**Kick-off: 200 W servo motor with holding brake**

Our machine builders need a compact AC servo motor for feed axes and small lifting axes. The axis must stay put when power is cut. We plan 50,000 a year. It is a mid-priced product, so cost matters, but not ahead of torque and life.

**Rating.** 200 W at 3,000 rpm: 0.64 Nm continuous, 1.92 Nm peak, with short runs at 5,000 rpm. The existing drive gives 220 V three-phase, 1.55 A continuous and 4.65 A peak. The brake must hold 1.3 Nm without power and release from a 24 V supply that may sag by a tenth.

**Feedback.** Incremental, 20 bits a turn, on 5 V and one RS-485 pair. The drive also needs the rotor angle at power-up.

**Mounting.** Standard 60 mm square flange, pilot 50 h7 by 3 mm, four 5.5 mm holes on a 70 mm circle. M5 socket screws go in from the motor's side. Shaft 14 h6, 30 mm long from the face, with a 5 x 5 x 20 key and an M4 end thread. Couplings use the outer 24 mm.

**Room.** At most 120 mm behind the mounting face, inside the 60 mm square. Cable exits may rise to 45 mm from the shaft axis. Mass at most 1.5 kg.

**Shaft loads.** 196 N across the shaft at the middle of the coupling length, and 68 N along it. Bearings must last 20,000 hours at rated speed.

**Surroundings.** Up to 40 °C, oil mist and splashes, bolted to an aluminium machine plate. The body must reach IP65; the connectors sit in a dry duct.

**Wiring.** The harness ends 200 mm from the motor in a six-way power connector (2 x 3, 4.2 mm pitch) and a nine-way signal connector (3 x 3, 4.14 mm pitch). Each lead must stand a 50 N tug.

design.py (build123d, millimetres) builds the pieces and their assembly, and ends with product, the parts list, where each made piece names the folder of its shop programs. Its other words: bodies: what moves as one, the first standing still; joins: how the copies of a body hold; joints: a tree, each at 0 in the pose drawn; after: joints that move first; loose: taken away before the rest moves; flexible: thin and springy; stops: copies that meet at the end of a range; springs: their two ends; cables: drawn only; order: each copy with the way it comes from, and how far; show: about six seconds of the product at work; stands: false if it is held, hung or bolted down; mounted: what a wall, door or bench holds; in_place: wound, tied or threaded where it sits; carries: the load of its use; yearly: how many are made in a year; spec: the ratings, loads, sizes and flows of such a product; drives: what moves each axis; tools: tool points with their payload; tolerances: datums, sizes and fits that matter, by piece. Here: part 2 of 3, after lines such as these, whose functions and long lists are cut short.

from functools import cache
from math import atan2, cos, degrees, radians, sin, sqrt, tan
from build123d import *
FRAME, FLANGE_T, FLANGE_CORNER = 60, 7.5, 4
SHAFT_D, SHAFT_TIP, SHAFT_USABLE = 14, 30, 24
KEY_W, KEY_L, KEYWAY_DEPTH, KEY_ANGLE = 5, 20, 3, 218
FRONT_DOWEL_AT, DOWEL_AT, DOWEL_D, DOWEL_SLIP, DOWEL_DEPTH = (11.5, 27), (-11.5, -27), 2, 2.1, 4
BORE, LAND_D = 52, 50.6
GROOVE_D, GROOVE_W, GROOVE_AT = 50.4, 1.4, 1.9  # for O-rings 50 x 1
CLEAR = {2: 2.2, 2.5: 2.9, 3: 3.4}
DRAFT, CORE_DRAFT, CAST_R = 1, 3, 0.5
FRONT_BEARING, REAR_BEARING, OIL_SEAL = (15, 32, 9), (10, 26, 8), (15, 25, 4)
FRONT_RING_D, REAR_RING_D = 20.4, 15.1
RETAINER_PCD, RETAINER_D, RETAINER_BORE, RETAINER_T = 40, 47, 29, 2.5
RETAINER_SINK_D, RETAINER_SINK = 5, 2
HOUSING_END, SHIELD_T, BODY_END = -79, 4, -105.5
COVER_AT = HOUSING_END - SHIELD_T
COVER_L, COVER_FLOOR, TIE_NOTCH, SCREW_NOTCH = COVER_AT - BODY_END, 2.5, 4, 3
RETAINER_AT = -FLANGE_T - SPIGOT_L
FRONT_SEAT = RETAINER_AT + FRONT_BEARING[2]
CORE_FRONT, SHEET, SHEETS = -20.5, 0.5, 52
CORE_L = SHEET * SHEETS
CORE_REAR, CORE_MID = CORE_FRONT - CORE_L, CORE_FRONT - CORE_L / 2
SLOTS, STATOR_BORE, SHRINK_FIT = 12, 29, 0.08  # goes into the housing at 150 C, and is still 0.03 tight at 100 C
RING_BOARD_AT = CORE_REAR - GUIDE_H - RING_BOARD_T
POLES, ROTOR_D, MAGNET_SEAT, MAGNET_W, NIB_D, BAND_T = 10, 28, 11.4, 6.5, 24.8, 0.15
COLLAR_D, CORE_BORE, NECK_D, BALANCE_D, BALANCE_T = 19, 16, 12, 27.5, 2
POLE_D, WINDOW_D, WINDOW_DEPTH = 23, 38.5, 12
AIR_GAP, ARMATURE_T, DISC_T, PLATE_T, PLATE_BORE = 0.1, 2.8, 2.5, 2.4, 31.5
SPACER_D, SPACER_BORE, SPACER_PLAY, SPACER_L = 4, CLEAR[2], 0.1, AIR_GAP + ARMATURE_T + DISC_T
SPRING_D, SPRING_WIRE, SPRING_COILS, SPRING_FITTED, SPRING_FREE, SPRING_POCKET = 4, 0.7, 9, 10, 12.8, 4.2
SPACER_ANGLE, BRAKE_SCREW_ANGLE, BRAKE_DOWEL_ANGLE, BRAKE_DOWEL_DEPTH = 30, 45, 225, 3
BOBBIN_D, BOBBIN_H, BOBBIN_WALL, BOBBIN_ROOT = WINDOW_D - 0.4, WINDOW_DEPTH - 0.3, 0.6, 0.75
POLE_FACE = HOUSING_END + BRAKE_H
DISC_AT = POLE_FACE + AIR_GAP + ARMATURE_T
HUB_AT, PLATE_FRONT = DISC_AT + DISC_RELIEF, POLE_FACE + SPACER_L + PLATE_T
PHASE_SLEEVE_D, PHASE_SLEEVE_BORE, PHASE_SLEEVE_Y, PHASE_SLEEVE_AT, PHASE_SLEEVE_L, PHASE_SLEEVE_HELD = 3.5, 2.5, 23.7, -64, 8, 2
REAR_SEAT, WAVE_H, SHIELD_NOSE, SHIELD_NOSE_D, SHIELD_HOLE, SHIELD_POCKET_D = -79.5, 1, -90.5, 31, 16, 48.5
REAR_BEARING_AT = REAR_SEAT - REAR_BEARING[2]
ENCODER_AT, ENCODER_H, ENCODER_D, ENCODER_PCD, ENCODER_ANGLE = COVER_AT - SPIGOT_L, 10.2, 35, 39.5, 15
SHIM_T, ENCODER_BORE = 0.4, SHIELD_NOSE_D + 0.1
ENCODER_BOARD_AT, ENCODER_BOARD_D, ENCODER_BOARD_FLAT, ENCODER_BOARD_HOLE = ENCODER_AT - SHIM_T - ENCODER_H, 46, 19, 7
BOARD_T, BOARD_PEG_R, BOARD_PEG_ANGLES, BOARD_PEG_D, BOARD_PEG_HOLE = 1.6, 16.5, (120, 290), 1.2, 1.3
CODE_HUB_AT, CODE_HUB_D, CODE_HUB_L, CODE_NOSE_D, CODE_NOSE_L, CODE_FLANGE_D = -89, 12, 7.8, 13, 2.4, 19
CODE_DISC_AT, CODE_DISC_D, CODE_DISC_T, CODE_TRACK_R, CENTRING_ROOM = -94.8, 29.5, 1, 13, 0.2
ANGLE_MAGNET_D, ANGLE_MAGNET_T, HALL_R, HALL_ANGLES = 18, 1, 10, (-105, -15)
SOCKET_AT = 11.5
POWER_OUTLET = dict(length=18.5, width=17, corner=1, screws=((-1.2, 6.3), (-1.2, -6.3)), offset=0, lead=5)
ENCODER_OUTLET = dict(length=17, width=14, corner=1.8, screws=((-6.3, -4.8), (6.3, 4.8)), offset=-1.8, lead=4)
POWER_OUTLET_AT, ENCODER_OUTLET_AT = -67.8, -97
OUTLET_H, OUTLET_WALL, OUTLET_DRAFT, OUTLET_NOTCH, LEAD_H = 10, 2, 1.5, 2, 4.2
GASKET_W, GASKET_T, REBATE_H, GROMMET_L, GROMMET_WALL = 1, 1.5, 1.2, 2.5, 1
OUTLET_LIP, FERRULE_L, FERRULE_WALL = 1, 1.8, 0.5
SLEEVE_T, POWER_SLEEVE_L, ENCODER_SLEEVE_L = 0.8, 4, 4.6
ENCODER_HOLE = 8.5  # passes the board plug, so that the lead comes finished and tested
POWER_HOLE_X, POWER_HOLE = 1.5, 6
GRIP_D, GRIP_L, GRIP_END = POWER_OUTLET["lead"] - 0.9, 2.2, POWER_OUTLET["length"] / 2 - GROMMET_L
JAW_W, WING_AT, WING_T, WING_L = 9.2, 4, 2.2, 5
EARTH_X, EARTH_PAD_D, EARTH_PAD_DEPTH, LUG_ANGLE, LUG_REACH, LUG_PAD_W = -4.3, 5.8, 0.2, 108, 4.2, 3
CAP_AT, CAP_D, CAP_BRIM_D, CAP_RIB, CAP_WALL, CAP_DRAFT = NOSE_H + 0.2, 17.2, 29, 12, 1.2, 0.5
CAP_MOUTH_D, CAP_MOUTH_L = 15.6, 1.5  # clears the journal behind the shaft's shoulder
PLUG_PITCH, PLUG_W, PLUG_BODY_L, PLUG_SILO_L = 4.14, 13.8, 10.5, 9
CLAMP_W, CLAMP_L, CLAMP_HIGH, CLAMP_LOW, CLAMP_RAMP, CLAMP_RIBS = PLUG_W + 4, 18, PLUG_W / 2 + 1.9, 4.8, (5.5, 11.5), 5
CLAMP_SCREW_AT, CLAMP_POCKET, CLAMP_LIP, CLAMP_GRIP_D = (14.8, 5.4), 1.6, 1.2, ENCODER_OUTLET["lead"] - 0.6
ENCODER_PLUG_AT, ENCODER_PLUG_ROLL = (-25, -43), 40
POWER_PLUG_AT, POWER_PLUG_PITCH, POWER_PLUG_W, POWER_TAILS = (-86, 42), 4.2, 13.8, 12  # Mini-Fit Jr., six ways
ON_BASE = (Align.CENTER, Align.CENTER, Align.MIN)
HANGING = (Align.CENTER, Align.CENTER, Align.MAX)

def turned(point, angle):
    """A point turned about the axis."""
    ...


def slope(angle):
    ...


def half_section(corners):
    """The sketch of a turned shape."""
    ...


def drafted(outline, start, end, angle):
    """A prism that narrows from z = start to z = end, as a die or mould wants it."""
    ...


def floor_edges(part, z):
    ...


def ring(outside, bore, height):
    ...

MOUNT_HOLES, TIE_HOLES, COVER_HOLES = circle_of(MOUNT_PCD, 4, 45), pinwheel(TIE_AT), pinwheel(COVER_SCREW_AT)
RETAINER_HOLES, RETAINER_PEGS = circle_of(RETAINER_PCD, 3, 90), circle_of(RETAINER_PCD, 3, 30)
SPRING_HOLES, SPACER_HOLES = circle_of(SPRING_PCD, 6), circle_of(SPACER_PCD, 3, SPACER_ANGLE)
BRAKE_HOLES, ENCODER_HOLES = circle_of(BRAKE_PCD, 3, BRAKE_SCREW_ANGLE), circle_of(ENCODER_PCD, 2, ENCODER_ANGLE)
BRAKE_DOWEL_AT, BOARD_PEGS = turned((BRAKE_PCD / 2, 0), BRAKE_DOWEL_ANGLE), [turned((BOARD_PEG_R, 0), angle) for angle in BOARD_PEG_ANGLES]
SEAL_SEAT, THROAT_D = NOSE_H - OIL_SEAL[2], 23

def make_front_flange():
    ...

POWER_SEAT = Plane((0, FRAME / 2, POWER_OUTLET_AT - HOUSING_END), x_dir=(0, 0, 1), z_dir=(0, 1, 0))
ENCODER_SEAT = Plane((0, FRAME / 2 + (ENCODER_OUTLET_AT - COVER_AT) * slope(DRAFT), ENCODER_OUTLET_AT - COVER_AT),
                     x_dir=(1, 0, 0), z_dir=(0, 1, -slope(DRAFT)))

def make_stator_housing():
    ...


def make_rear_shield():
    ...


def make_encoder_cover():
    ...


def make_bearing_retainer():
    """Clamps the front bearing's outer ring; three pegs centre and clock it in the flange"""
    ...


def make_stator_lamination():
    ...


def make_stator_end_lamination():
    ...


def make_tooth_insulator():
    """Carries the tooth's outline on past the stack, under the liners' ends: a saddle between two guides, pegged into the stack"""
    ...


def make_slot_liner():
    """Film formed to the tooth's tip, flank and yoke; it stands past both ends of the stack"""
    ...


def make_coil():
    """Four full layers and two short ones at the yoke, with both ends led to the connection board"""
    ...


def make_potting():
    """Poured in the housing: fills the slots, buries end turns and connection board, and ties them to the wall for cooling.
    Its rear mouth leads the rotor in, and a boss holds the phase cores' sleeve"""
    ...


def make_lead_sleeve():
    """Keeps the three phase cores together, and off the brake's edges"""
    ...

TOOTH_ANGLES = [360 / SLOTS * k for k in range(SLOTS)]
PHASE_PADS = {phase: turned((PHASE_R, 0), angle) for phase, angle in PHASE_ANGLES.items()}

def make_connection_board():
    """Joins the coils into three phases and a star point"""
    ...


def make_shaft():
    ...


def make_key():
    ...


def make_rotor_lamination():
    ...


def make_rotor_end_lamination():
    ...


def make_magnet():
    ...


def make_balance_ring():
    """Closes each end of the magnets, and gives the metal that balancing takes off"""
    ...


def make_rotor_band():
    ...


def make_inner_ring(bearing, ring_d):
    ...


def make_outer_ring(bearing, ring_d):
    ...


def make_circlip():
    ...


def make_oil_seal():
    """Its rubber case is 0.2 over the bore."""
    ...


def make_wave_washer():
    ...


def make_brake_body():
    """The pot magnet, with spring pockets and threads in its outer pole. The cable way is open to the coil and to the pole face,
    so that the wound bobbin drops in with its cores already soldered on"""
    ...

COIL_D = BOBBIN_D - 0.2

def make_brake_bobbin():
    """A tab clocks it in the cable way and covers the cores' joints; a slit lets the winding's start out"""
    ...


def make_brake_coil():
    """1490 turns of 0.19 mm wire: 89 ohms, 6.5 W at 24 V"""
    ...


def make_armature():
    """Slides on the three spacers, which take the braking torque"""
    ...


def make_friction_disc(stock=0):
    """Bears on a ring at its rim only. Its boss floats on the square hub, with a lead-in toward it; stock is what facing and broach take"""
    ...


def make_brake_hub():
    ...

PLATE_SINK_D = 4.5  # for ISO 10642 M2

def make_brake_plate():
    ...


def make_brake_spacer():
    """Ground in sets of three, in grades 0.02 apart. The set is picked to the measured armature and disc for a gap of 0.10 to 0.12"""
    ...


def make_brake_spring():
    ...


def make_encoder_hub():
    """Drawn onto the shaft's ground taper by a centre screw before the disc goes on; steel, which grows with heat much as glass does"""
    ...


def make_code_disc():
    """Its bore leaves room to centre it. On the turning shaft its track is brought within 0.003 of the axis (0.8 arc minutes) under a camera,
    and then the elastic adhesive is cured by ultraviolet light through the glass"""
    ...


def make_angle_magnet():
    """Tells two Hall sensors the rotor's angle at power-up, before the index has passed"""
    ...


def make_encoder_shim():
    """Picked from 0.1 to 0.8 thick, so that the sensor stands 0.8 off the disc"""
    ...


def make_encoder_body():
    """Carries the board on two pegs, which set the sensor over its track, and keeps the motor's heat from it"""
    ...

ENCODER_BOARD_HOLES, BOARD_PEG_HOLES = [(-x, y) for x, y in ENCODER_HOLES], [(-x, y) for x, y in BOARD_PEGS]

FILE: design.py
def make_encoder_board():
    with BuildPart() as board:
        with BuildSketch():
            Circle(ENCODER_BOARD_D / 2)
            with Locations((0, ENCODER_BOARD_FLAT)):
                Rectangle(ENCODER_BOARD_D, 10, align=(Align.CENTER, Align.MIN), mode=Mode.SUBTRACT)
            Circle(ENCODER_BOARD_HOLE / 2, mode=Mode.SUBTRACT)
            with Locations(*ENCODER_BOARD_HOLES):
                Circle(2.7 / 2, mode=Mode.SUBTRACT)
            with Locations(*BOARD_PEG_HOLES):
                Circle(BOARD_PEG_HOLE / 2, mode=Mode.SUBTRACT)
        extrude(amount=BOARD_T)
    return board.part


def make_board_socket():
    """JST SH, five ways, side entry; its mouth looks along y."""
    with BuildPart() as socket:
        Box(7, 4.25, 2.9, align=ON_BASE)
        with Locations((0, 0.75, 1.5)):
            Box(5.6, 3, 2, mode=Mode.SUBTRACT)
    return socket.part


def make_board_plug():
    with BuildPart() as plug:
        with Locations((0, -0.75, 1.5)):
            Box(5.6, 5, 2, align=(Align.CENTER, Align.MIN, Align.CENTER))
        with Locations((0, 3.25, 1.5)):
            Box(7, 2, 2.6)
    return plug.part


# ---------------------------------------------------------------- Outlets, plugs and cap


def outlet_room(length, width, screws, grow=0):
    """The room inside an outlet cover, waisted round the screw bosses."""
    with BuildSketch() as room:
        Rectangle(length - 2 * (OUTLET_WALL - grow), width - 2 * (OUTLET_WALL - grow))
        with Locations(*screws):
            Circle(3.1 - grow, mode=Mode.SUBTRACT)
        fillet(room.vertices(), 0.6)
    return room.sketch


def grommet_outline(length, offset, lead, grow=0):
    """An arch in the outlet's front wall, round the lead."""
    r = lead / 2 + GROMMET_WALL + grow
    with BuildSketch(Plane.YZ.offset(length / 2)) as arch:
        with BuildLine():
            Polyline((offset - r, LEAD_H), (offset - r - 0.1, 0), (offset + r + 0.1, 0), (offset + r, LEAD_H))
            ThreePointArc((offset + r, LEAD_H), (offset, LEAD_H + r), (offset - r, LEAD_H))
        make_face()
    return arch.sketch


def outlet(length, width, corner, screws, offset, lead, jaw=None):
    head = 2.3
    with BuildPart() as cover:
        with BuildSketch():
            RectangleRounded(length, width, corner)
        extrude(amount=OUTLET_H, taper=OUTLET_DRAFT)
        fillet(cover.edges().group_by(Axis.Z)[-1], 0.4)
        extrude(outlet_room(length, width, screws), OUTLET_H - OUTLET_WALL, taper=DRAFT, mode=Mode.SUBTRACT)
        fillet(floor_edges(cover.part, OUTLET_H - OUTLET_WALL), 0.3)
        extrude(outlet_room(length, width, screws, GASKET_W), REBATE_H, mode=Mode.SUBTRACT)
        if jaw:
            add(jaw)
        # A lip in front of the grommet keeps it in
        extrude(grommet_outline(length - 2 * OUTLET_LIP, offset, lead), OUTLET_LIP - GROMMET_L, mode=Mode.SUBTRACT)
        extrude(grommet_outline(length, offset, lead, 0.15 - GROMMET_WALL), -OUTLET_LIP, mode=Mode.SUBTRACT)
        # The screw heads sit in notches, open to the nearest sides
        with BuildSketch(Plane.XY.offset(OUTLET_H - OUTLET_NOTCH)):
            for x, y in screws:
                out_x, out_y = (2 * x / abs(x) if length / 2 - abs(x) < head else 0), 2 * y / abs(y)
                with Locations((x + out_x, y + out_y)):
                    RectangleRounded(2 * (head + abs(out_x)), 2 * (head + abs(out_y)), head - 0.1)
        extrude(amount=OUTLET_NOTCH, mode=Mode.SUBTRACT)
        with Locations(*screws):
            Cone(CLEAR[2] / 2 + 0.1, CLEAR[2] / 2, OUTLET_H - OUTLET_NOTCH, align=ON_BASE, mode=Mode.SUBTRACT)
    return cover.part


def outlet_seal(hole_at, hole, sleeve, length, width, screws, offset, lead, **_):
    """Gasket, grommet and a sleeve for the cores' hole in one; the cover squeezes gasket and grommet by a fifth."""
    with BuildPart() as seal:
        with BuildSketch():
            add(outlet_room(length, width, screws, GASKET_W - 0.1))
            add(outlet_room(length, width, screws, -0.1), mode=Mode.SUBTRACT)
        extrude(amount=GASKET_T)
        extrude(grommet_outline(length - 2 * OUTLET_LIP, offset, lead, 0.25), OUTLET_LIP - GROMMET_L)
        with Locations(Pos(length / 2, offset, LEAD_H) * Rot(Y=90)):
            Cylinder(lead / 2, 2 * GROMMET_L + 1, mode=Mode.SUBTRACT)
        with Locations((hole_at, 0, SLEEVE_T)):
            for x, y in screws:
                Box(Vector(x - hole_at, y).length - 2.7, 1.6, SLEEVE_T, (0, 0, degrees(atan2(y, x - hole_at))), (Align.MIN, Align.CENTER, Align.MAX))
            Cylinder(hole / 2, SLEEVE_T + sleeve, align=HANGING)
            Hole(hole / 2 - SLEEVE_T)
    return seal.part


GRIP_BORE = Pos(GRIP_END, 0, LEAD_H) * Rot(Y=90)


def cord_jaw():
    """Hangs from the power outlet's roof; the outlet's screws draw it down on the lead, which lies in the saddle"""
    with BuildSketch() as plan:
        with Locations((GRIP_END - GRIP_L - 0.05, 0)):
            RectangleRounded(GRIP_L + 1.3, JAW_W, 0.4, align=(Align.MIN, Align.CENTER))
    with BuildPart() as jaw:
        add(drafted(plan.sketch, OUTLET_H - OUTLET_WALL + 0.2, LEAD_H + 0.1, DRAFT))
        with Locations(GRIP_BORE):
            Cylinder(GRIP_D / 2, 3 * GRIP_L, mode=Mode.SUBTRACT)
    return jaw.part


def make_power_outlet():
    return outlet(**POWER_OUTLET, jaw=cord_jaw())


def make_cord_saddle():
    """Stands on the housing. With the outlet's jaw it necks the lead by 0.9; its wings bear on the outlet's hard wall and screw bosses"""
    wall = POWER_OUTLET["length"] / 2 - OUTLET_WALL - 0.15
    with BuildSketch() as plan:
        with Locations((GRIP_END, 0)):
            Rectangle(GRIP_L, 2 * WING_AT + WING_T, align=(Align.MAX, Align.CENTER))
        with Locations(*[(wall, side * (WING_AT + WING_T / 2)) for side in (1, -1)]):
            RectangleRounded(WING_L, WING_T, 0.6, align=(Align.MAX, Align.CENTER))
    with BuildPart() as saddle:
        add(drafted(plan.sketch, LEAD_H, 0, DRAFT))
        with Locations(GRIP_BORE):
            Cylinder(GRIP_D / 2, 3 * GRIP_L, mode=Mode.SUBTRACT)
    return saddle.part


def make_encoder_outlet():
    return outlet(**ENCODER_OUTLET)


def make_power_seal():
    return outlet_seal(POWER_HOLE_X, POWER_HOLE, POWER_SLEEVE_L, **POWER_OUTLET)


def make_encoder_seal():
    return outlet_seal(0, ENCODER_HOLE, ENCODER_SLEEVE_L, **ENCODER_OUTLET)


def behind_grommet(length, offset, **_):
    """The place of a lead's grip, which is too wide for the outlet's lip."""
    return Pos(length / 2 - GROMMET_L, offset, LEAD_H) * Rot(Y=-90)


def make_encoder_ferrule():
    return ring(ENCODER_OUTLET["lead"] + 2 * FERRULE_WALL, ENCODER_OUTLET["lead"], FERRULE_L)


LUG_T, LUG_BARREL_D, LUG_BARREL_H, LOCK_WASHER = 0.5, 2.2, 4, (5.6, 3.1, 1)


def make_earth_lug():
    """Its ring has teeth that bite the pad, and its barrel is bent upright. The teeth are left off"""
    with BuildPart() as lug:
        with BuildSketch():
            Circle(5.5 / 2)
            with Locations((LUG_REACH / 2, 0)):
                SlotCenterToCenter(LUG_REACH, LUG_BARREL_D + 0.2)
            Circle(3.2 / 2, mode=Mode.SUBTRACT)
        extrude(amount=LUG_T)
        with Locations((LUG_REACH, 0)):
            add(ring(LUG_BARREL_D, 1.3, LUG_BARREL_H))
    return lug.part


def plug(rows, pitch, wide, tail=0):
    """A latched crimp plug that points along -x; its ledge, at x = tail, is what a cable clamp grips."""
    columns = 3
    high = wide - (columns - rows) * pitch
    with BuildPart() as housing:
        with BuildSketch(Plane.YZ.offset(tail)):
            RectangleRounded(wide, high, 0.4)
        extrude(amount=-PLUG_BODY_L - tail)
        with BuildSketch(Plane.YZ.offset(tail)):
            Rectangle(wide - 1, high + 1.2)
        extrude(amount=-CLAMP_LIP)
        with BuildSketch(Plane.YZ.offset(-PLUG_BODY_L)):
            with GridLocations(pitch, pitch, columns, rows):
                RectangleRounded(pitch - 0.5, pitch - 0.5, 0.4)
        extrude(amount=-PLUG_SILO_L)
        for mouth, depth in ((-PLUG_BODY_L - PLUG_SILO_L, 7), (tail, -4)):
            with BuildSketch(Plane.YZ.offset(mouth)):
                with GridLocations(pitch, pitch, columns, rows):
                    Circle(0.9)
            extrude(amount=depth, mode=Mode.SUBTRACT)
        with BuildSketch(Plane.XZ):
            with Locations((-PLUG_BODY_L, -high / 2)):
                Polygon((1, 0), (1, -1.4), (-4, -1.4), (-4, -0.3), (-5, -0.3), (-6.5, -2.4), (7, -2.4), (7, -1.4), (2.5, -1.4), (2.5, 0), align=None)
        extrude(amount=1.6, both=True)
    return housing.part


PLUG_TAIL = 2 * CLAMP_LIP + 0.05


def make_encoder_plug():
    return plug(3, PLUG_PITCH, PLUG_W, PLUG_TAIL)


def make_power_plug():
    return plug(2, POWER_PLUG_PITCH, POWER_PLUG_W)


def clamp_room():
    """The hollow in a clamp shell, with a groove for the plug's ledge."""
    (ramp_from, ramp_to), inside, roof = CLAMP_RAMP, PLUG_W / 2 + 0.05, PLUG_W / 2 + 0.65
    with BuildPart() as room:
        with BuildSketch(Plane.XZ):
            Polygon((-1, 0), (ramp_to, 0), (ramp_to - 0.2, CLAMP_LOW - 1.7), (ramp_from - 0.5, inside), (PLUG_TAIL + 0.05, inside),
                    (PLUG_TAIL + 0.05, roof), (CLAMP_LIP, roof), (CLAMP_LIP, inside), (-1, inside), align=None)
        extrude(amount=CLAMP_W / 2, both=True)
        with BuildSketch():
            Rectangle(2 * CLAMP_L, PLUG_W + 0.3)
        extrude(amount=CLAMP_HIGH, taper=DRAFT, mode=Mode.INTERSECT)
    return room.part


def make_plug_clamp():
    """One of two like shells: each takes one screw's head and the other's nut."""
    half, (ramp_from, ramp_to), (screw_x, screw_y) = CLAMP_W / 2, CLAMP_RAMP, CLAMP_SCREW_AT
    run, drop = (ramp_to - ramp_from) / CLAMP_RIBS, (CLAMP_HIGH - CLAMP_LOW) / CLAMP_RIBS
    ribs = [(ramp_from + run * (k + part), CLAMP_HIGH - drop * (k + down)) for k in range(CLAMP_RIBS) for part, down in ((0, 0), (0.4, 1))]
    with BuildPart() as shell:
        with BuildSketch():
            RectangleRounded(CLAMP_L, CLAMP_W, 0.6, align=(Align.MIN, Align.CENTER))
        extrude(amount=CLAMP_HIGH, taper=DRAFT)
        with BuildSketch(Plane.XZ):
            Polygon(*ribs, (CLAMP_L, CLAMP_LOW), (CLAMP_L, CLAMP_HIGH), align=None)
        extrude(amount=half, both=True, mode=Mode.SUBTRACT)
        add(clamp_room(), mode=Mode.SUBTRACT)
        with Locations(Pos(ramp_from, 0, 0) * Rot(Y=90)):
            Cylinder(CLAMP_GRIP_D / 2, CLAMP_L, align=ON_BASE, mode=Mode.SUBTRACT)
        with Locations((screw_x, screw_y), (screw_x, -screw_y)):
            Cone(CLEAR[2] / 2 + 0.05, CLEAR[2] / 2, CLAMP_LOW - CLAMP_POCKET, align=ON_BASE, mode=Mode.SUBTRACT)
        with BuildSketch(Plane.XY.offset(CLAMP_LOW)):
            with Locations((screw_x, -screw_y)):
                Circle(2.1)
            with Locations((screw_x, screw_y)):
                RegularPolygon(2.05, 6, major_radius=False)
        extrude(amount=-CLAMP_POCKET, mode=Mode.SUBTRACT)
    return shell.part


def keyhole(across, rib_top, rib_width, corner):
    with BuildSketch() as outline:
        Circle(across / 2)
        Rectangle(rib_top, rib_width, align=(Align.MIN, Align.CENTER))
        fillet(outline.vertices(), corner)
    return outline.sketch


def make_shaft_cap():
    """Covers shaft, key and seal until the motor is fitted; its tapering bore grips the shaft's end."""
    depth = SHAFT_TIP - CAP_AT
    flare = depth * slope(CAP_DRAFT)
    with BuildPart() as cap:
        Cylinder(CAP_BRIM_D / 2, CAP_WALL, align=ON_BASE)
        with Locations((0, 0, CAP_WALL)):
            Cylinder(CAP_BRIM_D / 2 - 1.2, 0.3, align=HANGING, mode=Mode.SUBTRACT)
        add(drafted(keyhole(CAP_D, CAP_RIB, KEY_W + 2 * CAP_WALL, 1), 0, depth + CAP_WALL, CAP_DRAFT))
        root = [edge for edge in floor_edges(cap.part, CAP_WALL - 0.3) if edge.length < 2 * CAP_BRIM_D]
        fillet(root, CAP_WALL)
        fillet(cap.edges().group_by(Axis.Z)[-1], 0.8)
        add(drafted(keyhole(SHAFT_D + 2 * flare - 0.3, CAP_RIB - CAP_WALL, KEY_W + 2 * flare + 0.1, 0.4), 0, depth, CAP_DRAFT), mode=Mode.SUBTRACT)
        revolve(half_section([(0, 0), (CAP_MOUTH_D / 2 + 0.05, 0), (CAP_MOUTH_D / 2, CAP_MOUTH_L), (SHAFT_D / 2, 2 * CAP_MOUTH_L), (0, 2 * CAP_MOUTH_L)]),
                Axis.Z, mode=Mode.SUBTRACT)
    return cap.part


# ---------------------------------------------------------------- Standard parts

HEADS = {("ISO4762", 3): (5.5, 3, 2.5), ("ISO4762", 2.5): (4.5, 2.5, 2), ("ISO7045", 3): (5.6, 2.4, None),
         ("ISO7045", 2.5): (5, 2.1, None), ("ISO7045", 2): (4, 1.6, None)}  # across, high, hexagon socket
TIE_L, RETAINER_SCREW_L, PLATE_SCREW_L = 80, 12, 12
SCREWS = {"Cover screw": ("ISO4762", 3, 30), "Hub screw": ("ISO4762", 3, 8), "Brake screw": ("ISO4762", 2.5, 8), "Encoder screw": ("ISO7045", 2.5, 16),
          "Earth screw": ("ISO7045", 3, 6), "Outlet screw": ("ISO7045", 2, 12), "Clamp screw": ("ISO7045", 2, 8)}


def make_screw(standard, size, length):
    across, high, socket = HEADS[standard, size]
    with BuildPart() as screw:
        Cylinder(across / 2, high, align=ON_BASE)
        fillet(screw.edges().sort_by(Axis.Z)[-1], high * {"ISO4762": 0.1, "ISO7045": 0.55}[standard])
        Cylinder(size / 2, length, align=HANGING)
        chamfer(screw.edges().sort_by(Axis.Z)[0], 0.12 * size)
        with BuildSketch(Plane.XY.offset(high)):
            if socket:
                RegularPolygon(socket / 2, 6, major_radius=False)
            else:
                Rectangle(0.55 * across, 0.13 * across)
                Rectangle(0.13 * across, 0.55 * across)
        extrude(amount=-0.55 * high, mode=Mode.SUBTRACT)
    return screw.part


def make_plate_screw():
    head = PLATE_SINK_D / 2 - 0.01
    with BuildPart() as screw:
        revolve(half_section([(0, 0), (head, 0), (1, 1 - head), (1, -PLATE_SCREW_L, 0.2), (0, -PLATE_SCREW_L)]), Axis.Z)
        with BuildSketch():
            RegularPolygon(1.3 / 2, 6, major_radius=False)
        extrude(amount=-0.75, mode=Mode.SUBTRACT)
    return screw.part


def make_nut():
    with BuildPart() as nut:
        with BuildSketch():
            RegularPolygon(2, 6, major_radius=False)
            Circle(1, mode=Mode.SUBTRACT)
        extrude(amount=1.6)
    return nut.part


def make_o_ring():
    """Squeezed by a fifth between the groove's floor and the bore."""
    with BuildPart() as o_ring:
        Torus((GROOVE_D + BORE) / 4, 0.5)
    return o_ring.part


def make_dowel(length):
    with BuildPart() as dowel:
        Cylinder(DOWEL_D / 2, length, align=ON_BASE)
        chamfer(dowel.edges().filter_by(GeomType.CIRCLE), 0.2)
    return dowel.part


# ---------------------------------------------------------------- Assembly

AXIS_H = FRAME / 2
MOTOR = Plane((0, 0, AXIS_H), x_dir=(0, 1, 0), z_dir=(1, 0, 0)).location
OVER = Rot(X=180)


def at(z, point=(0, 0), angle=0):
    """A place in the motor, by its station along the shaft."""
    return MOTOR * Pos(*point, z) * Rot(Z=angle)


POWER_PLACE, ENCODER_PLACE = at(HOUSING_END) * POWER_SEAT.location, at(COVER_AT) * ENCODER_SEAT.location
EARTH_PLACE = POWER_PLACE * Pos(EARTH_X, 0, -EARTH_PAD_DEPTH) * Rot(Z=LUG_ANGLE)
BOARD_PLACE = at(ENCODER_BOARD_AT) * Rot(Y=180)
SOCKET_PLACE = BOARD_PLACE * Pos(0, SOCKET_AT, BOARD_T)
ENCODER_PLUG_PLACE = Pos(*ENCODER_PLUG_AT, turned((CLAMP_W / 2 - CLAMP_HIGH * slope(DRAFT), CLAMP_HIGH), ENCODER_PLUG_ROLL)[1]) * Rot(X=ENCODER_PLUG_ROLL)
POWER_PLUG_PLACE = Pos(*POWER_PLUG_AT, (POWER_PLUG_W - POWER_PLUG_PITCH + 1.2) / 2) * OVER
CLAMP_PLACES = [ENCODER_PLUG_PLACE, ENCODER_PLUG_PLACE * OVER]
OUTLET_SCREW_PLACES = [place * Pos(x, y, OUTLET_H - OUTLET_NOTCH)
                       for place, sizes in ((POWER_PLACE, POWER_OUTLET), (ENCODER_PLACE, ENCODER_OUTLET)) for x, y in sizes["screws"]]
CLAMP_SEAT = CLAMP_LOW - CLAMP_POCKET

if __name__ == "__main__":
    screw = {name: make_screw(*sizes) for name, sizes in SCREWS.items()}
    tie_screw, retainer_screw = make_screw("ISO4762", 3, TIE_L), make_screw("ISO4762", 2.5, RETAINER_SCREW_L)
    segment, insulator, liner, coil = make_stator_lamination(), make_tooth_insulator(), make_slot_liner(), make_coil()
    rotor_sheet, magnet, spacer, spring = make_rotor_lamination(), make_magnet(), make_brake_spacer(), make_brake_spring()
    end_segment, plate_screw = make_stator_end_lamination(), make_plate_screw()
    balance_ring, clamp, nut, o_ring = make_balance_ring(), make_plug_clamp(), make_nut(), make_o_ring()
    assembly = Compound(children=[
        at(0) * make_front_flange(),  # Front flange-1
        at(HOUSING_END) * make_stator_housing(),  # Stator housing-1
        at(HOUSING_END) * make_rear_shield(),  # Rear shield-1
        at(COVER_AT) * make_encoder_cover(),  # Encoder cover-1
        *[at(z) * o_ring for z in (-FLANGE_T - GROOVE_AT, HOUSING_END + GROOVE_AT, COVER_AT - GROOVE_AT)],  # O-ring
        at(-FLANGE_T - DOWEL_DEPTH, FRONT_DOWEL_AT) * make_dowel(6),  # Front dowel-1
        at(HOUSING_END + DOWEL_DEPTH, DOWEL_AT) * OVER * make_dowel(10),  # Rear dowel-1
        *[at(COVER_AT, p) * OVER * tie_screw for p in TIE_HOLES],  # Tie screw
        *[at(BODY_END + SCREW_NOTCH, p) * OVER * screw["Cover screw"] for p in COVER_HOLES],  # Cover screw
        at(RETAINER_AT - RETAINER_T) * make_bearing_retainer(),  # Bearing retainer-1
        *[at(-RETAINER_SINK, p) * retainer_screw for p in RETAINER_HOLES],  # Retainer screw
        at(SEAL_SEAT) * make_oil_seal(),  # Oil seal-1
        at(RETAINER_AT) * make_outer_ring(FRONT_BEARING, FRONT_RING_D),  # Front bearing outer-1
        at(RETAINER_AT) * make_inner_ring(FRONT_BEARING, FRONT_RING_D),  # Front bearing inner-1
        at(REAR_BEARING_AT) * make_outer_ring(REAR_BEARING, REAR_RING_D),  # Rear bearing outer-1
        at(REAR_BEARING_AT) * make_inner_ring(REAR_BEARING, REAR_RING_D),  # Rear bearing inner-1
        at(REAR_BEARING_AT - WAVE_H) * make_wave_washer(),  # Wave washer-1
        *[at(CORE_REAR + k * SHEET, angle=a) * segment for a in TOOTH_ANGLES for k in range(SHEETS - 1)],  # Stator lamination
        *[at(CORE_FRONT - SHEET, angle=a) * end_segment for a in TOOTH_ANGLES],  # Stator end lamination
        *[at(CORE_MID, angle=a) * side * Pos(Z=CORE_L / 2) * insulator for a in TOOTH_ANGLES for side in (Pos(), OVER)],  # Tooth insulator
        *[at(CORE_MID, angle=a) * side * liner for a in TOOTH_ANGLES for side in (Pos(), OVER)],  # Slot liner
        *[at(CORE_MID, angle=a) * coil for a in TOOTH_ANGLES],  # Coil
        at(CORE_MID) * make_potting(),  # Potting-1
        at(RING_BOARD_AT) * make_connection_board(),  # Connection board-1
        at(PHASE_SLEEVE_AT, (0, PHASE_SLEEVE_Y)) * make_lead_sleeve(),  # Lead sleeve-1
        at(0, angle=KEY_ANGLE) * make_shaft(),  # Shaft-1
        at(SHAFT_TIP, angle=KEY_ANGLE) * make_key(),  # Key-1
        at(FRONT_SEAT) * make_circlip(),  # Circlip-1
        *[at(CORE_REAR + k * SHEET) * rotor_sheet for k in range(SHEETS - 1)],  # Rotor lamination
        at(CORE_FRONT - SHEET) * make_rotor_end_lamination(),  # Rotor end lamination-1
        *[at(CORE_REAR, angle=360 / POLES * k) * magnet for k in range(POLES)],  # Magnet
        *[at(z) * balance_ring for z in (CORE_FRONT, CORE_REAR - BALANCE_T)],  # Balance ring
        at(CORE_REAR) * make_rotor_band(),  # Rotor band-1
        at(HOUSING_END) * make_brake_body(),  # Brake body-1
        at(POLE_FACE - WINDOW_DEPTH) * make_brake_bobbin(),  # Brake bobbin-1
        at(POLE_FACE - WINDOW_DEPTH + BOBBIN_ROOT) * make_brake_coil(),  # Brake coil-1
        at(HOUSING_END + BRAKE_DOWEL_DEPTH, BRAKE_DOWEL_AT) * OVER * make_dowel(6),  # Brake dowel-1
        *[at(POLE_FACE + AIR_GAP - SPRING_FITTED, p) * spring for p in SPRING_HOLES],  # Brake spring

        *[at(POLE_FACE, p) * spacer for p in SPACER_HOLES],  # Brake spacer
        at(POLE_FACE + AIR_GAP) * make_armature(),  # Armature-1
        at(DISC_AT) * make_friction_disc(),  # Friction disc-1
        at(HUB_AT) * make_brake_hub(),  # Brake hub-1
        at(POLE_FACE + SPACER_L) * make_brake_plate(),  # Brake plate-1
        *[at(PLATE_FRONT, p) * plate_screw for p in SPACER_HOLES],  # Plate screw
        *[at(COVER_AT, p) * OVER * screw["Brake screw"] for p in BRAKE_HOLES],  # Brake screw
        at(CODE_HUB_AT) * make_encoder_hub(),  # Encoder hub-1
        at(CODE_DISC_AT - CODE_DISC_T) * make_code_disc(),  # Code disc-1
        at(CODE_DISC_AT - CODE_DISC_T - ANGLE_MAGNET_T) * make_angle_magnet(),  # Angle magnet-1
        at(CODE_HUB_AT - CODE_HUB_L) * OVER * screw["Hub screw"],  # Hub screw-1
        at(ENCODER_AT - SHIM_T) * make_encoder_shim(),  # Encoder shim-1
        at(ENCODER_AT - SHIM_T) * make_encoder_body(),  # Encoder body-1
        BOARD_PLACE * make_encoder_board(),  # Encoder board-1
        SOCKET_PLACE * make_board_socket(),  # Board socket-1
        SOCKET_PLACE * make_board_plug(),  # Board plug-1
        *[at(ENCODER_BOARD_AT - BOARD_T, p) * OVER * screw["Encoder screw"] for p in ENCODER_HOLES],  # Encoder screw
        POWER_PLACE * make_power_outlet(),  # Power outlet-1
        POWER_PLACE * make_power_seal(),  # Power grommet seal-1
        POWER_PLACE * make_cord_saddle(),  # Cord saddle-1
        ENCODER_PLACE * make_encoder_outlet(),  # Encoder outlet-1
        ENCODER_PLACE * make_encoder_seal(),  # Encoder grommet seal-1
        ENCODER_PLACE * behind_grommet(**ENCODER_OUTLET) * make_encoder_ferrule(),  # Encoder ferrule-1
        *[place * screw["Outlet screw"] for place in OUTLET_SCREW_PLACES],  # Outlet screw
        EARTH_PLACE * make_earth_lug(),  # Earth lug-1
        EARTH_PLACE * Pos(Z=LUG_T) * ring(*LOCK_WASHER),  # Earth washer-1
        EARTH_PLACE * Pos(Z=LUG_T + LOCK_WASHER[2]) * screw["Earth screw"],  # Earth screw-1
        POWER_PLUG_PLACE * make_power_plug(),  # Power plug-1
        ENCODER_PLUG_PLACE * make_encoder_plug(),  # Encoder plug-1
        *[place * clamp for place in CLAMP_PLACES],  # Plug clamp
        *[place * Pos(CLAMP_SCREW_AT[0], -CLAMP_SCREW_AT[1], CLAMP_SEAT) * screw["Clamp screw"] for place in CLAMP_PLACES],  # Clamp screw
        *[place * Pos(*CLAMP_SCREW_AT, CLAMP_SEAT) * nut for place in CLAMP_PLACES],  # Clamp nut
        at(CAP_AT, angle=KEY_ANGLE) * make_shaft_cap(),  # Shaft cap-1
    ])


def copies(name, count, first=1):
    return [f"{name}-{first + k}" for k in range(count)]


def cable(d, finish, *runs):
    """A cable on the frame; each run is a place, then (point, direction) pairs in that place."""
    through = []
    for place, *points in runs:
        for point, way in points:
            here = (place * Pos(*point)).position
            heading = ((place * Pos(*point) * Pos(*way)).position - here).normalized()
            through.append(["frame", [round(v, 2) for v in here], [round(v, 3) for v in heading]])
    return {"d": d, "finish": finish, "through": through}


def put(names, way, travel):
    return {"put": [names] if isinstance(names, str) else names, "from": list(way), "travel": travel}


def way_in(place, direction=(0, 0, 1)):
    return (place * Pos(*direction)).position - place.position


FRONT, REAR, UP = (1, 0, 0), (-1, 0, 0), (0, 0, 1)
STACKS = [[*copies("Stator lamination", SHEETS - 1, 1 + (SHEETS - 1) * k), f"Stator end lamination-{k + 1}"] for k in range(SLOTS)]
STATOR_SHEET = STACKS[0][SHEETS // 2]
ROTOR_STACK = [*copies("Rotor lamination", SHEETS - 1), "Rotor end lamination-1"]
MAGNETS, BALANCE_RINGS = copies("Magnet", POLES), copies("Balance ring", 2)

LOCKED_THREADS = {"Shaft-1": ["Hub screw-1"], "Bearing retainer-1": copies("Retainer screw", 3), "Front flange-1": copies("Tie screw", 4),
                  "Brake body-1": copies("Plate screw", 3) + copies("Brake screw", 3), "Rear shield-1": copies("Encoder screw", 2),
                  "Stator housing-1": copies("Cover screw", 4) + copies("Outlet screw", 2), "Encoder cover-1": copies("Outlet screw", 2, 3)}


def pack(name, sheets):
    """The die presses each sheet onto the pegs of the one before, and gives out the finished pack."""
    return {"group": name, "steps": [{"put": sheets[:1]}, *[put(sheet, FRONT, 2) for sheet in sheets[1:]]]}


def interlocked(sheets):
    return [[a, b, "press"] for a, b in zip(sheets, sheets[1:])]


def tooth_steps(k):
    """One segment's pack is insulated and wound."""
    place, (front, rear), liners = at(0, angle=TOOTH_ANGLES[k]), copies("Tooth insulator", 2, 2 * k + 1), copies("Slot liner", 2, 2 * k + 1)
    return {"group": f"tooth {k + 1}", "steps": [
        pack(f"pack {k + 1}", STACKS[k]), {"put": [f"@pack {k + 1}"]}, put(front, FRONT, 5), put(rear, REAR, 5),
        put(liners[0], way_in(place, (0, 1, 0)), 10), put(liners[1], way_in(place, (0, -1, 0)), 10), {"put": [f"Coil-{k + 1}"], "in_place": "wound"}]}


def tooth_joins(k):
    """The pack is interlocked, and potting bonds the wound tooth."""
    stack, (front, rear) = STACKS[k], copies("Tooth insulator", 2, 2 * k + 1)
    return [*interlocked(stack), [stack[-1], "Potting-1", "glue"],
            [front, stack[-1], "glue"], [rear, stack[0], "glue"], *[[liner, f"Coil-{k + 1}", "glue"] for liner in copies("Slot liner", 2, 2 * k + 1)],
            [f"Coil-{k + 1}", front, "glue"], [f"Coil-{k + 1}", rear, "glue"], [f"Coil-{k + 1}", "Connection board-1", "solder"]]


def round_the_encoder(r, angle, z, way):
    """A point of the signal cores' service loop, and its heading round the axis."""
    return (*turned((r, 0), angle), z), (*turned((0, way), angle), 0)


# Each jacket stands past its grip. The cores bend at three diameters
JACKET_END, ENCODER_END = GRIP_END - GRIP_L - 1, ENCODER_OUTLET["length"] / 2 - GROMMET_L - FERRULE_L - 1
POWER_END, LEAD_Y, CORE_D, CORE_PITCH = POWER_OUTLET_AT + JACKET_END, FRAME / 2 + LEAD_H, 1.1, 1.15
BEND = 3 * CORE_D
PHASE_CORES = [cable(CORE_D, f"{colour} plastic", (at(0), (
    (side * CORE_PITCH, LEAD_Y - CORE_PITCH + 0.55 * abs(side), POWER_END), (0, 0, -1)),
    ((side * CORE_PITCH, FRAME / 2 - 1.5, POWER_END - BEND - 0.3 * (not side)), (0, -1, 0)),
    ((side * CORE_PITCH / 2, PHASE_SLEEVE_Y - 0.65 + abs(side), PHASE_SLEEVE_AT), (0, 0, 1)),
    ((side * CORE_PITCH / 2, PHASE_SLEEVE_Y - 0.65 + abs(side), PHASE_SLEEVE_AT + PHASE_SLEEVE_L - 0.5), (0, 0, 1)),
    ((*PHASE_PADS[phase], RING_BOARD_AT), (0.8 * side, -1, 0.3))))
    for phase, colour, side in (("U", "red", 1), ("V", "white", 0), ("W", "black", -1))]
BRAKE_CORES = [cable(1, f"{colour} plastic", (at(0), (
    (side * CORE_PITCH, LEAD_Y + 0.6, POWER_END), (0, 0, -1)),
    ((1.7 * side, FRAME / 2 - 1, POWER_OUTLET_AT + POWER_HOLE_X), (0, -1, 0)),
    ((2.6 * side, COIL_D / 2 - 0.2, POWER_OUTLET_AT + POWER_HOLE_X), (0, -1, 0))))
    for colour, side in (("yellow", -1), ("blue", 1))]
# The earth core swings round its screw with 6 mm to spare, against the phases' 3.5: it is the last to come taut
EARTH_CORE = cable(CORE_D, "green-yellow plastic", (
    POWER_PLACE, ((JACKET_END, 0, LEAD_H + CORE_PITCH), (-1, 0, 0)), ((-3, -2.4, 6.6), (-1, 0, 0.15)), ((-6.3, 0.8, 7.1), (0.1, 1, 0))), (
    EARTH_PLACE, ((LUG_REACH, 0, LUG_BARREL_H), (0, 0, -1)), ((LUG_REACH, 0, LUG_T + 0.5), (0, 0, -1))))
# Pins 1 U, 2 V, 3 brake, 4 W, 5 earth, 6 brake
PLUG_CORES = [cable(CORE_D, f"{colour} plastic", (POWER_PLUG_PLACE, ((POWER_TAILS, CORE_PITCH * column, CORE_PITCH * row), REAR),
                                                  ((-2, POWER_PLUG_PITCH * column, POWER_PLUG_PITCH * row), REAR)))
              for colour, column, row in (("red", -1, 0.5), ("white", 0, 0.5), ("yellow", 1, 0.5), ("black", -1, -0.5), ("green-yellow", 0, -0.5), ("blue", 1, -0.5))]
# 70 mm of service loop lie between encoder body and cover: the plug is mated with the cover held 40 mm off
LOOP_Z, LOOP_OUT, LOOP_BACK, LOOP_TURN = ENCODER_OUTLET_AT - ENCODER_OUTLET["offset"], 23.4, 19.3, 160
SIGNAL_CORES = [cable(0.6, f"{colour} plastic", (
    ENCODER_PLACE, ((ENCODER_END, ENCODER_OUTLET["offset"] - 0.65 * k, LEAD_H), (-1, 0, 0)), ((0, -1 - 0.65 * k, -2), (0, 0, -1))), (
    at(0), *[round_the_encoder(r, angle, LOOP_Z + 0.65 * k, way) for r, angle, way in (
        (LOOP_OUT, 102, 1), (LOOP_OUT, 130, 1), (LOOP_OUT, LOOP_TURN, 1), (LOOP_BACK, LOOP_TURN, -1), (LOOP_BACK, 135, -1), (LOOP_BACK, 112, -1))],
    ((k, ENCODER_BOARD_FLAT + 2.2, ENCODER_BOARD_AT - BOARD_T / 2), (0, 0, -1))), (
    SOCKET_PLACE, ((-k, ENCODER_BOARD_FLAT - SOCKET_AT - 0.2, 1.5), (0, -1, 0)), ((-k, 4.25, 1.5), (0, -1, 0))))
    for k, colour in enumerate(("red", "black", "blue", "white", "grey"), -2)]
POWER_LEAD = cable(POWER_OUTLET["lead"], "black rubber", (
    Pos(), ((POWER_END, 0, AXIS_H + LEAD_Y), FRONT), ((-57, 0, AXIS_H + LEAD_Y), FRONT), ((-38, 6, 76), (10, 5, 7)), ((-10, 23, 91), (16, 9, 1)),
    ((16, 32, 69), (13, 4, -29)), ((23, 34, 30), (-1, 0, -12)), ((6, 36, 8.5), (-10, 1, -1)), ((-45, 42, 2.6), REAR)), (
    POWER_PLUG_PLACE, ((POWER_TAILS, 0, 0), REAR)))
ENCODER_LEAD = cable(ENCODER_OUTLET["lead"], "black rubber", (
    ENCODER_PLACE, ((ENCODER_END, ENCODER_OUTLET["offset"], LEAD_H), FRONT), ((ENCODER_OUTLET["length"] / 2, ENCODER_OUTLET["offset"], LEAD_H), FRONT)), (
    Pos(), ((-79, 27, 59), (10, 7, -3)), ((-38, 47, 49), (16, 5, -4)), ((8, 48, 32), (13, -8, -5)), ((34, 8, 18), (2, -14, -4)), ((21, -27, 11), (-10, -9, -1))), (
    ENCODER_PLUG_PLACE, ((CLAMP_L, 0, 0), REAR), ((PLUG_TAIL, 0, 0), REAR)))

product = {
    "name": "AC servo motor, 60 mm frame, 200 W, with brake and 20-bit encoder",
    "yearly": 50000,
    "pieces": {
        # The flange is black but for its masked mounting face and pilot
        "Front flange": {"folder": "front_flange", "material": "aluminium A380", "finish": "aluminium", "inside": "black paint"},
        "Stator housing": {"folder": "stator_housing", "material": "aluminium 6063-T6", "finish": "black paint", "inside": "aluminium"},
        "Rear shield": {"folder": "rear_shield", "material": "aluminium A380", "finish": "black paint"},
        "Encoder cover": {"folder": "encoder_cover", "material": "aluminium A380", "finish": "black paint"},
        "Bearing retainer": {"folder": "bearing_retainer", "material": "steel DC01", "finish": "zinc steel"},
        # The laminations' strip comes with its insulating coat on both faces
        "Stator lamination": {"folder": "stator_lamination", "material": "electrical steel M400-50A", "finish": "steel"},
        "Stator end lamination": {"folder": "stator_end_lamination", "material": "electrical steel M400-50A", "finish": "steel"},
        "Rotor lamination": {"folder": "rotor_lamination", "material": "electrical steel M400-50A", "finish": "steel"},
        "Rotor end lamination": {"folder": "rotor_end_lamination", "material": "electrical steel M400-50A", "finish": "steel"},
        "Balance ring": {"folder": "balance_ring", "material": "brass C260", "finish": "brass"},
        "Tooth insulator": {"folder": "tooth_insulator", "material": "PBT-GF30 V0", "finish": "white plastic"},
        "Slot liner": {"folder": "slot_liner", "material": "PET", "finish": "#e8e0c8 plastic"},
        "Connection board": {"folder": "connection_board", "material": "FR4", "finish": "green plastic"},
        "Shaft": {"folder": "shaft", "material": "steel C45", "finish": "steel"},
        "Brake body": {"folder": "brake_body", "material": "cold-heading steel C10C", "finish": "zinc steel"},
        "Brake bobbin": {"folder": "brake_bobbin", "material": "PA6 V0", "finish": "white plastic"},
        "Armature": {"folder": "armature", "material": "steel DC01", "finish": "zinc steel"},
        "Friction disc": {"folder": "friction_disc", "material": "bakelite", "finish": "#5a4632 plastic"},
        "Brake hub": {"folder": "brake_hub", "material": "sintered steel", "finish": "steel"},
        "Brake plate": {"folder": "brake_plate", "material": "steel DC01", "finish": "zinc steel"},
        "Brake spacer": {"folder": "brake_spacer", "material": "cold-heading steel C10C", "finish": "steel"},
        "Brake spring": {"folder": "brake_spring", "material": "spring steel", "finish": "steel"},
        "Encoder hub": {"folder": "encoder_hub", "material": "free-cutting steel 11SMnPb30", "finish": "blackened steel"},
        "Encoder body": {"folder": "encoder_body", "material": "PPS-GF40", "finish": "#4a3b2c plastic"},
        "Encoder shim": {"folder": "encoder_shim", "material": "brass C260", "finish": "brass"},
        "Encoder board": {"folder": "encoder_board", "material": "FR4", "finish": "green plastic"},
        "Power outlet": {"folder": "power_outlet", "material": "PA6-GF30 V0", "finish": "black plastic"},
        "Cord saddle": {"folder": "cord_saddle", "material": "PA6-GF30 V0", "finish": "black plastic"},
        "Encoder outlet": {"folder": "encoder_outlet", "material": "PA6-GF30 V0", "finish": "black plastic"},
        "Power grommet seal": {"folder": "power_seal", "material": "rubber NBR", "finish": "black rubber"},
        "Encoder grommet seal": {"folder": "encoder_seal", "material": "rubber NBR", "finish": "black rubber"},
        "Plug clamp": {"folder": "plug_clamp", "material": "PA6 V0", "finish": "black plastic"},
        "Shaft cap": {"folder": "shaft_cap", "material": "LDPE", "finish": "#1c9cc8 plastic", "flexible": True},
        "Front bearing outer": {"bought": "BEARING 6002"},
        "Front bearing inner": {"bought": "BEARING 6002"},
        "Rear bearing outer": {"bought": "BEARING 6000"},
        "Rear bearing inner": {"bought": "BEARING 6000"},
        "Wave washer": {"bought": "bearing preload wave spring washer 21 x 25.7, free height 2, 40 N", "material": "spring steel", "finish": "blackened steel", "grams": 0.4},
        "Circlip": {"bought": "circlip DIN 471 15 x 1", "material": "spring steel", "finish": "blackened steel", "flexible": True},
        "Oil seal": {"bought": "rotary shaft lip seal 15 x 25 x 4 NBR", "material": "rubber NBR", "finish": "black rubber", "grams": 3},
        "O-ring": {"bought": "ORING 50x1"},
        "Key": {"bought": "parallel key DIN 6885 AB 5 x 5 x 20", "material": "steel C45", "finish": "steel"},
        "Magnet": {"bought": "NdFeB N45SH loaf magnet 26 x 7.8 x 2.6, nickel plated", "finish": "nickel", "grams": 3.4},
        # The band is flexible while it is wound, and rigid once cured
        "Rotor band": {"bought": "aramid cord in epoxy, wound as a band 0.15 thick", "flexible": True, "finish": "#c9b458 plastic", "grams": 0.5},
        "Coil": {"bought": "enamelled copper wire 0.4 class 180, 74 turns wound on the tooth, 220 V 1.55 A", "material": "copper", "finish": "copper", "grams": 6.5},
        "Potting": {"bought": "two-part epoxy potting resin, silica filled, class F", "material": "resin", "finish": "#55504a plastic", "grams": 20},
        "Brake coil": {"bought": "enamelled copper wire 0.19, 1490 turns, solenoid coil 24 V 6.5 W", "material": "copper", "finish": "copper", "grams": 37},
        "Lead sleeve": {"bought": "varnished glass-braid insulating sleeve 2.5 x 0.5, class F, cut to length", "material": "fabric", "finish": "white plastic", "grams": 0.05},
        "Code disc": {"bought": "chrome-on-glass code disc 29.5 x 12.2 x 1, 1024 lines, index and centring ring", "material": "glass", "finish": "chrome", "grams": 1.2},
        "Angle magnet": {"bought": "NdFeB ring magnet 18 x 12.1 x 1, magnetised across", "finish": "nickel", "grams": 1},
        "Board socket": {"bought": "JST SM05B-SRSS-TB socket, 5 ways, 50 V 1 A", "finish": "white plastic", "grams": 0.1},
        "Board plug": {"bought": "JST SHR-05V-S-B keyed plug, 5 ways, 50 V 1 A", "finish": "white plastic", "grams": 0.1},
        "Earth lug": {"bought": "toothed crimp ring terminal M3, bent 90 degrees, tinned", "material": "phosphor bronze", "finish": "tin", "grams": 0.2},
        "Earth washer": {"bought": "lock washer DIN 7980 3, captive on its screw", "material": "spring steel", "finish": "zinc steel"},
        "Encoder ferrule": {"bought": "crimp ring for a 4 mm jacket", "material": "brass C260", "finish": "brass"},
        "Power plug": {"bought": "latched crimp plug 2 x 3, pitch 4.2, with contacts, 300 V 6 A", "finish": "black plastic", "grams": 4},
        "Encoder plug": {"bought": "latched crimp plug 3 x 3, pitch 4.14 (Mini-Universal MATE-N-LOK), with contacts, 5 V signal", "finish": "black plastic", "grams": 4},
        "Front dowel": {"bought": "ISO2338 2x6"},
        "Rear dowel": {"bought": "ISO2338 2x10"},
        "Brake dowel": {"bought": "ISO2338 2x6"},
        "Plate screw": {"bought": f"ISO10642 M2x{PLATE_SCREW_L}", "finish": "blackened steel"},
        "Clamp nut": {"bought": "ISO4032 M2"},
        **{name: {"bought": f"{standard} M{size}x{length}", "finish": "zinc steel" if name == "Earth screw" else "blackened steel"}
           for name, (standard, size, length) in SCREWS.items()},
        # These three pass through the flange outside the oil seal
        "Retainer screw": {"bought": "socket head sealing screw M2.5 x 12, with a captive ring under its head", "material": "bolt steel 23MnB4", "finish": "blackened steel",
                           "threads": [{"male": True, "d": 2.5, "pitch": 0.45, "from": [0, 0, 0], "to": [0, 0, -RETAINER_SCREW_L]}]},
        "Tie screw": {"bought": "long socket cap screw M3 x 80, class 8.8", "material": "bolt steel 23MnB4", "finish": "blackened steel",
                      "threads": [{"male": True, "d": 3, "pitch": 0.5, "from": [0, 0, 18 - TIE_L], "to": [0, 0, -TIE_L]}]},
    },
    "bodies": {
        "frame": ["Front flange-1"],
        # The friction disc turns with the rotor, and also floats along its hub by the air gap
        "rotor": ["Shaft-1", "Key-1", "Circlip-1", *ROTOR_STACK, *MAGNETS, *BALANCE_RINGS, "Rotor band-1", "Front bearing inner-1", "Rear bearing inner-1",
                  "Brake hub-1", "Friction disc-1", "Encoder hub-1", "Code disc-1", "Angle magnet-1", "Hub screw-1"],
        "armature": ["Armature-1"],
        "cap": ["Shaft cap-1"],
    },
    "joins": [
        *[join for k in range(SLOTS) for join in tooth_joins(k)],
        # The housing is shrunk on the whole ring of twelve packs, which bear on each other as an arch: 10 MPa cold, and 60 N m of grip at 100 C.
        [STATOR_SHEET, "Stator housing-1", "press"],
        *[[sheet, "Shaft-1", "press"] for sheet in ROTOR_STACK + BALANCE_RINGS],
        *interlocked(ROTOR_STACK),
        # Each magnet is bonded to its flat across the whole pack, 170 mm2
        *[[name, other, "glue"] for name in MAGNETS for other in (*BALANCE_RINGS, "Rotor band-1")],
        # The key is h9 in a P9 keyway, both drawn at 5
        *[[name, "Shaft-1", "press"] for name in ("Key-1", "Front bearing inner-1", "Rear bearing inner-1", "Brake hub-1")],
        ["Potting-1", "Stator housing-1", "glue"], ["Code disc-1", "Encoder hub-1", "glue"], ["Oil seal-1", "Front flange-1", "press"],
        ["Front dowel-1", "Stator housing-1", "press"], ["Rear dowel-1", "Stator housing-1", "press"], ["Brake dowel-1", "Brake body-1", "press"],
        ["Brake coil-1", "Brake bobbin-1", "linked"], ["Brake bobbin-1", "Brake body-1", "glue"], ["Lead sleeve-1", "Potting-1", "glue"],
        ["Angle magnet-1", "Encoder hub-1", "glue"], ["Board socket-1", "Encoder board-1", "solder"],
        ["Board plug-1", "Board socket-1", "press"],  # a friction lock that pulls out by hand
        # Medium-strength thread locker, which a driver breaks; it also seals the outlet screws' through holes
        *[[name, thread, "glue"] for thread, names in LOCKED_THREADS.items() for name in names],
    ],
    "joints": [
        {"name": "shaft", "type": "hinge", "on": "frame", "moves": "rotor", "at": [0, 0, AXIS_H], "axis": FRONT, "after": {"brake": AIR_GAP}},
        {"name": "brake", "type": "slide", "on": "frame", "moves": "armature", "at": [DISC_AT, 0, AXIS_H], "axis": REAR, "range": [0, AIR_GAP]},
        {"name": "cap", "type": "slide", "on": "rotor", "moves": "cap", "at": [SHAFT_TIP, 0, AXIS_H], "axis": FRONT, "range": [0, 40], "loose": True},
    ],
    "stops": [{"joint": "brake", "at": 0, "between": ["Armature-1", "Friction disc-1"]},
              {"joint": "brake", "at": AIR_GAP, "between": ["Armature-1", "Brake body-1"]}],
    # Six springs of 7.6 N/mm, 2.8 mm short of free: 127 N on two faces at 18.4 mm hold 1.87 N m at friction 0.4, and 1.3 N m down to 0.28.
    # At 100 C and 21.6 V the coil's 276 ampere-turns pull 289 N across the new gap, 174 N across 0.2 and 124 N across 0.25, where the springs
    # push 121 N: it lets go up to 2.5 times its gap. Hub and spacers leave the braked shaft 0.9 degrees of play
    "springs": [{"copy": name, "from": ["frame", [POLE_FACE + AIR_GAP - SPRING_FITTED, x, AXIS_H + y]], "to": ["armature", [POLE_FACE + AIR_GAP, x, AXIS_H + y]]}
                for name, (x, y) in zip(copies("Brake spring", 6), SPRING_HOLES)],
    "drives": [{"joint": "shaft", "by": [STATOR_SHEET, "Magnet-1"], "rated": 0.64, "peak": 1.92, "speed": 3000 * 6, "brake": True}],
    "tools": [{"on": "Shaft-1", "at": [SHAFT_TIP - SHAFT_USABLE / 2, 0, AXIS_H], "payload_kg": 20}],
    # Rails, all from the separate drive:
    #   220 V three-phase, 1.55 A (4.65 peak): power plug 1 U, 2 V, 4 W > power lead > phase cores > connection board > twelve coils in star
    #   earth: power plug 5 > power lead > earth core > toothed lug on the housing's bright pad
    #   24 V, 0.27 A from the brake relay: power plug 3 and 6 > power lead > brake cores > brake coil
    #   5 V, 0.1 A, ground, RS-485 pair and shield: encoder plug > encoder lead > signal cores > board plug > encoder board
    #   The drive's stop input cuts phases and brake rail together, and the springs clamp the disc.
    #   Fuses and the overload cut-out are the drive's; the motor has none.
    "cables": [POWER_LEAD, ENCODER_LEAD, *PHASE_CORES, *BRAKE_CORES, EARTH_CORE, *PLUG_CORES, *SIGNAL_CORES],
    # Stator, brake and earth lug each bring their own cores, at full length. They are drawn out through the housing's hole as their part goes in;
    # seal and jacket are slid over all six afterwards, and the power plug is pinned last. The encoder lead comes finished, with seal and both plugs
    "order": [
        {"put": ["Front flange-1"]},
        put(["Front bearing inner-1", "Front bearing outer-1"], REAR, 20), put("Bearing retainer-1", REAR, 10), put(copies("Retainer screw", 3), FRONT, 25),
        put("O-ring-1", REAR, 10),
        # The ring of teeth is closed on a mandrel, which holds it by its slots and clocks it to the hot housing's dowel
        {"group": "housed stator", "steps": [
            {"put": ["Stator housing-1"]}, put("Front dowel-1", FRONT, 10), put("Rear dowel-1", REAR, 10),
            {"group": "stator", "steps": [
                *[step for k, angle in enumerate(TOOTH_ANGLES) for step in (tooth_steps(k), put(f"@tooth {k + 1}", FRONT, 40))],
                put("Connection board-1", REAR, 5)]},
            put("@stator", REAR, 75), {"put": ["Potting-1"], "in_place": "poured"}, {"put": ["Lead sleeve-1"], "in_place": "threaded"}]},
        put("@housed stator", REAR, 15),
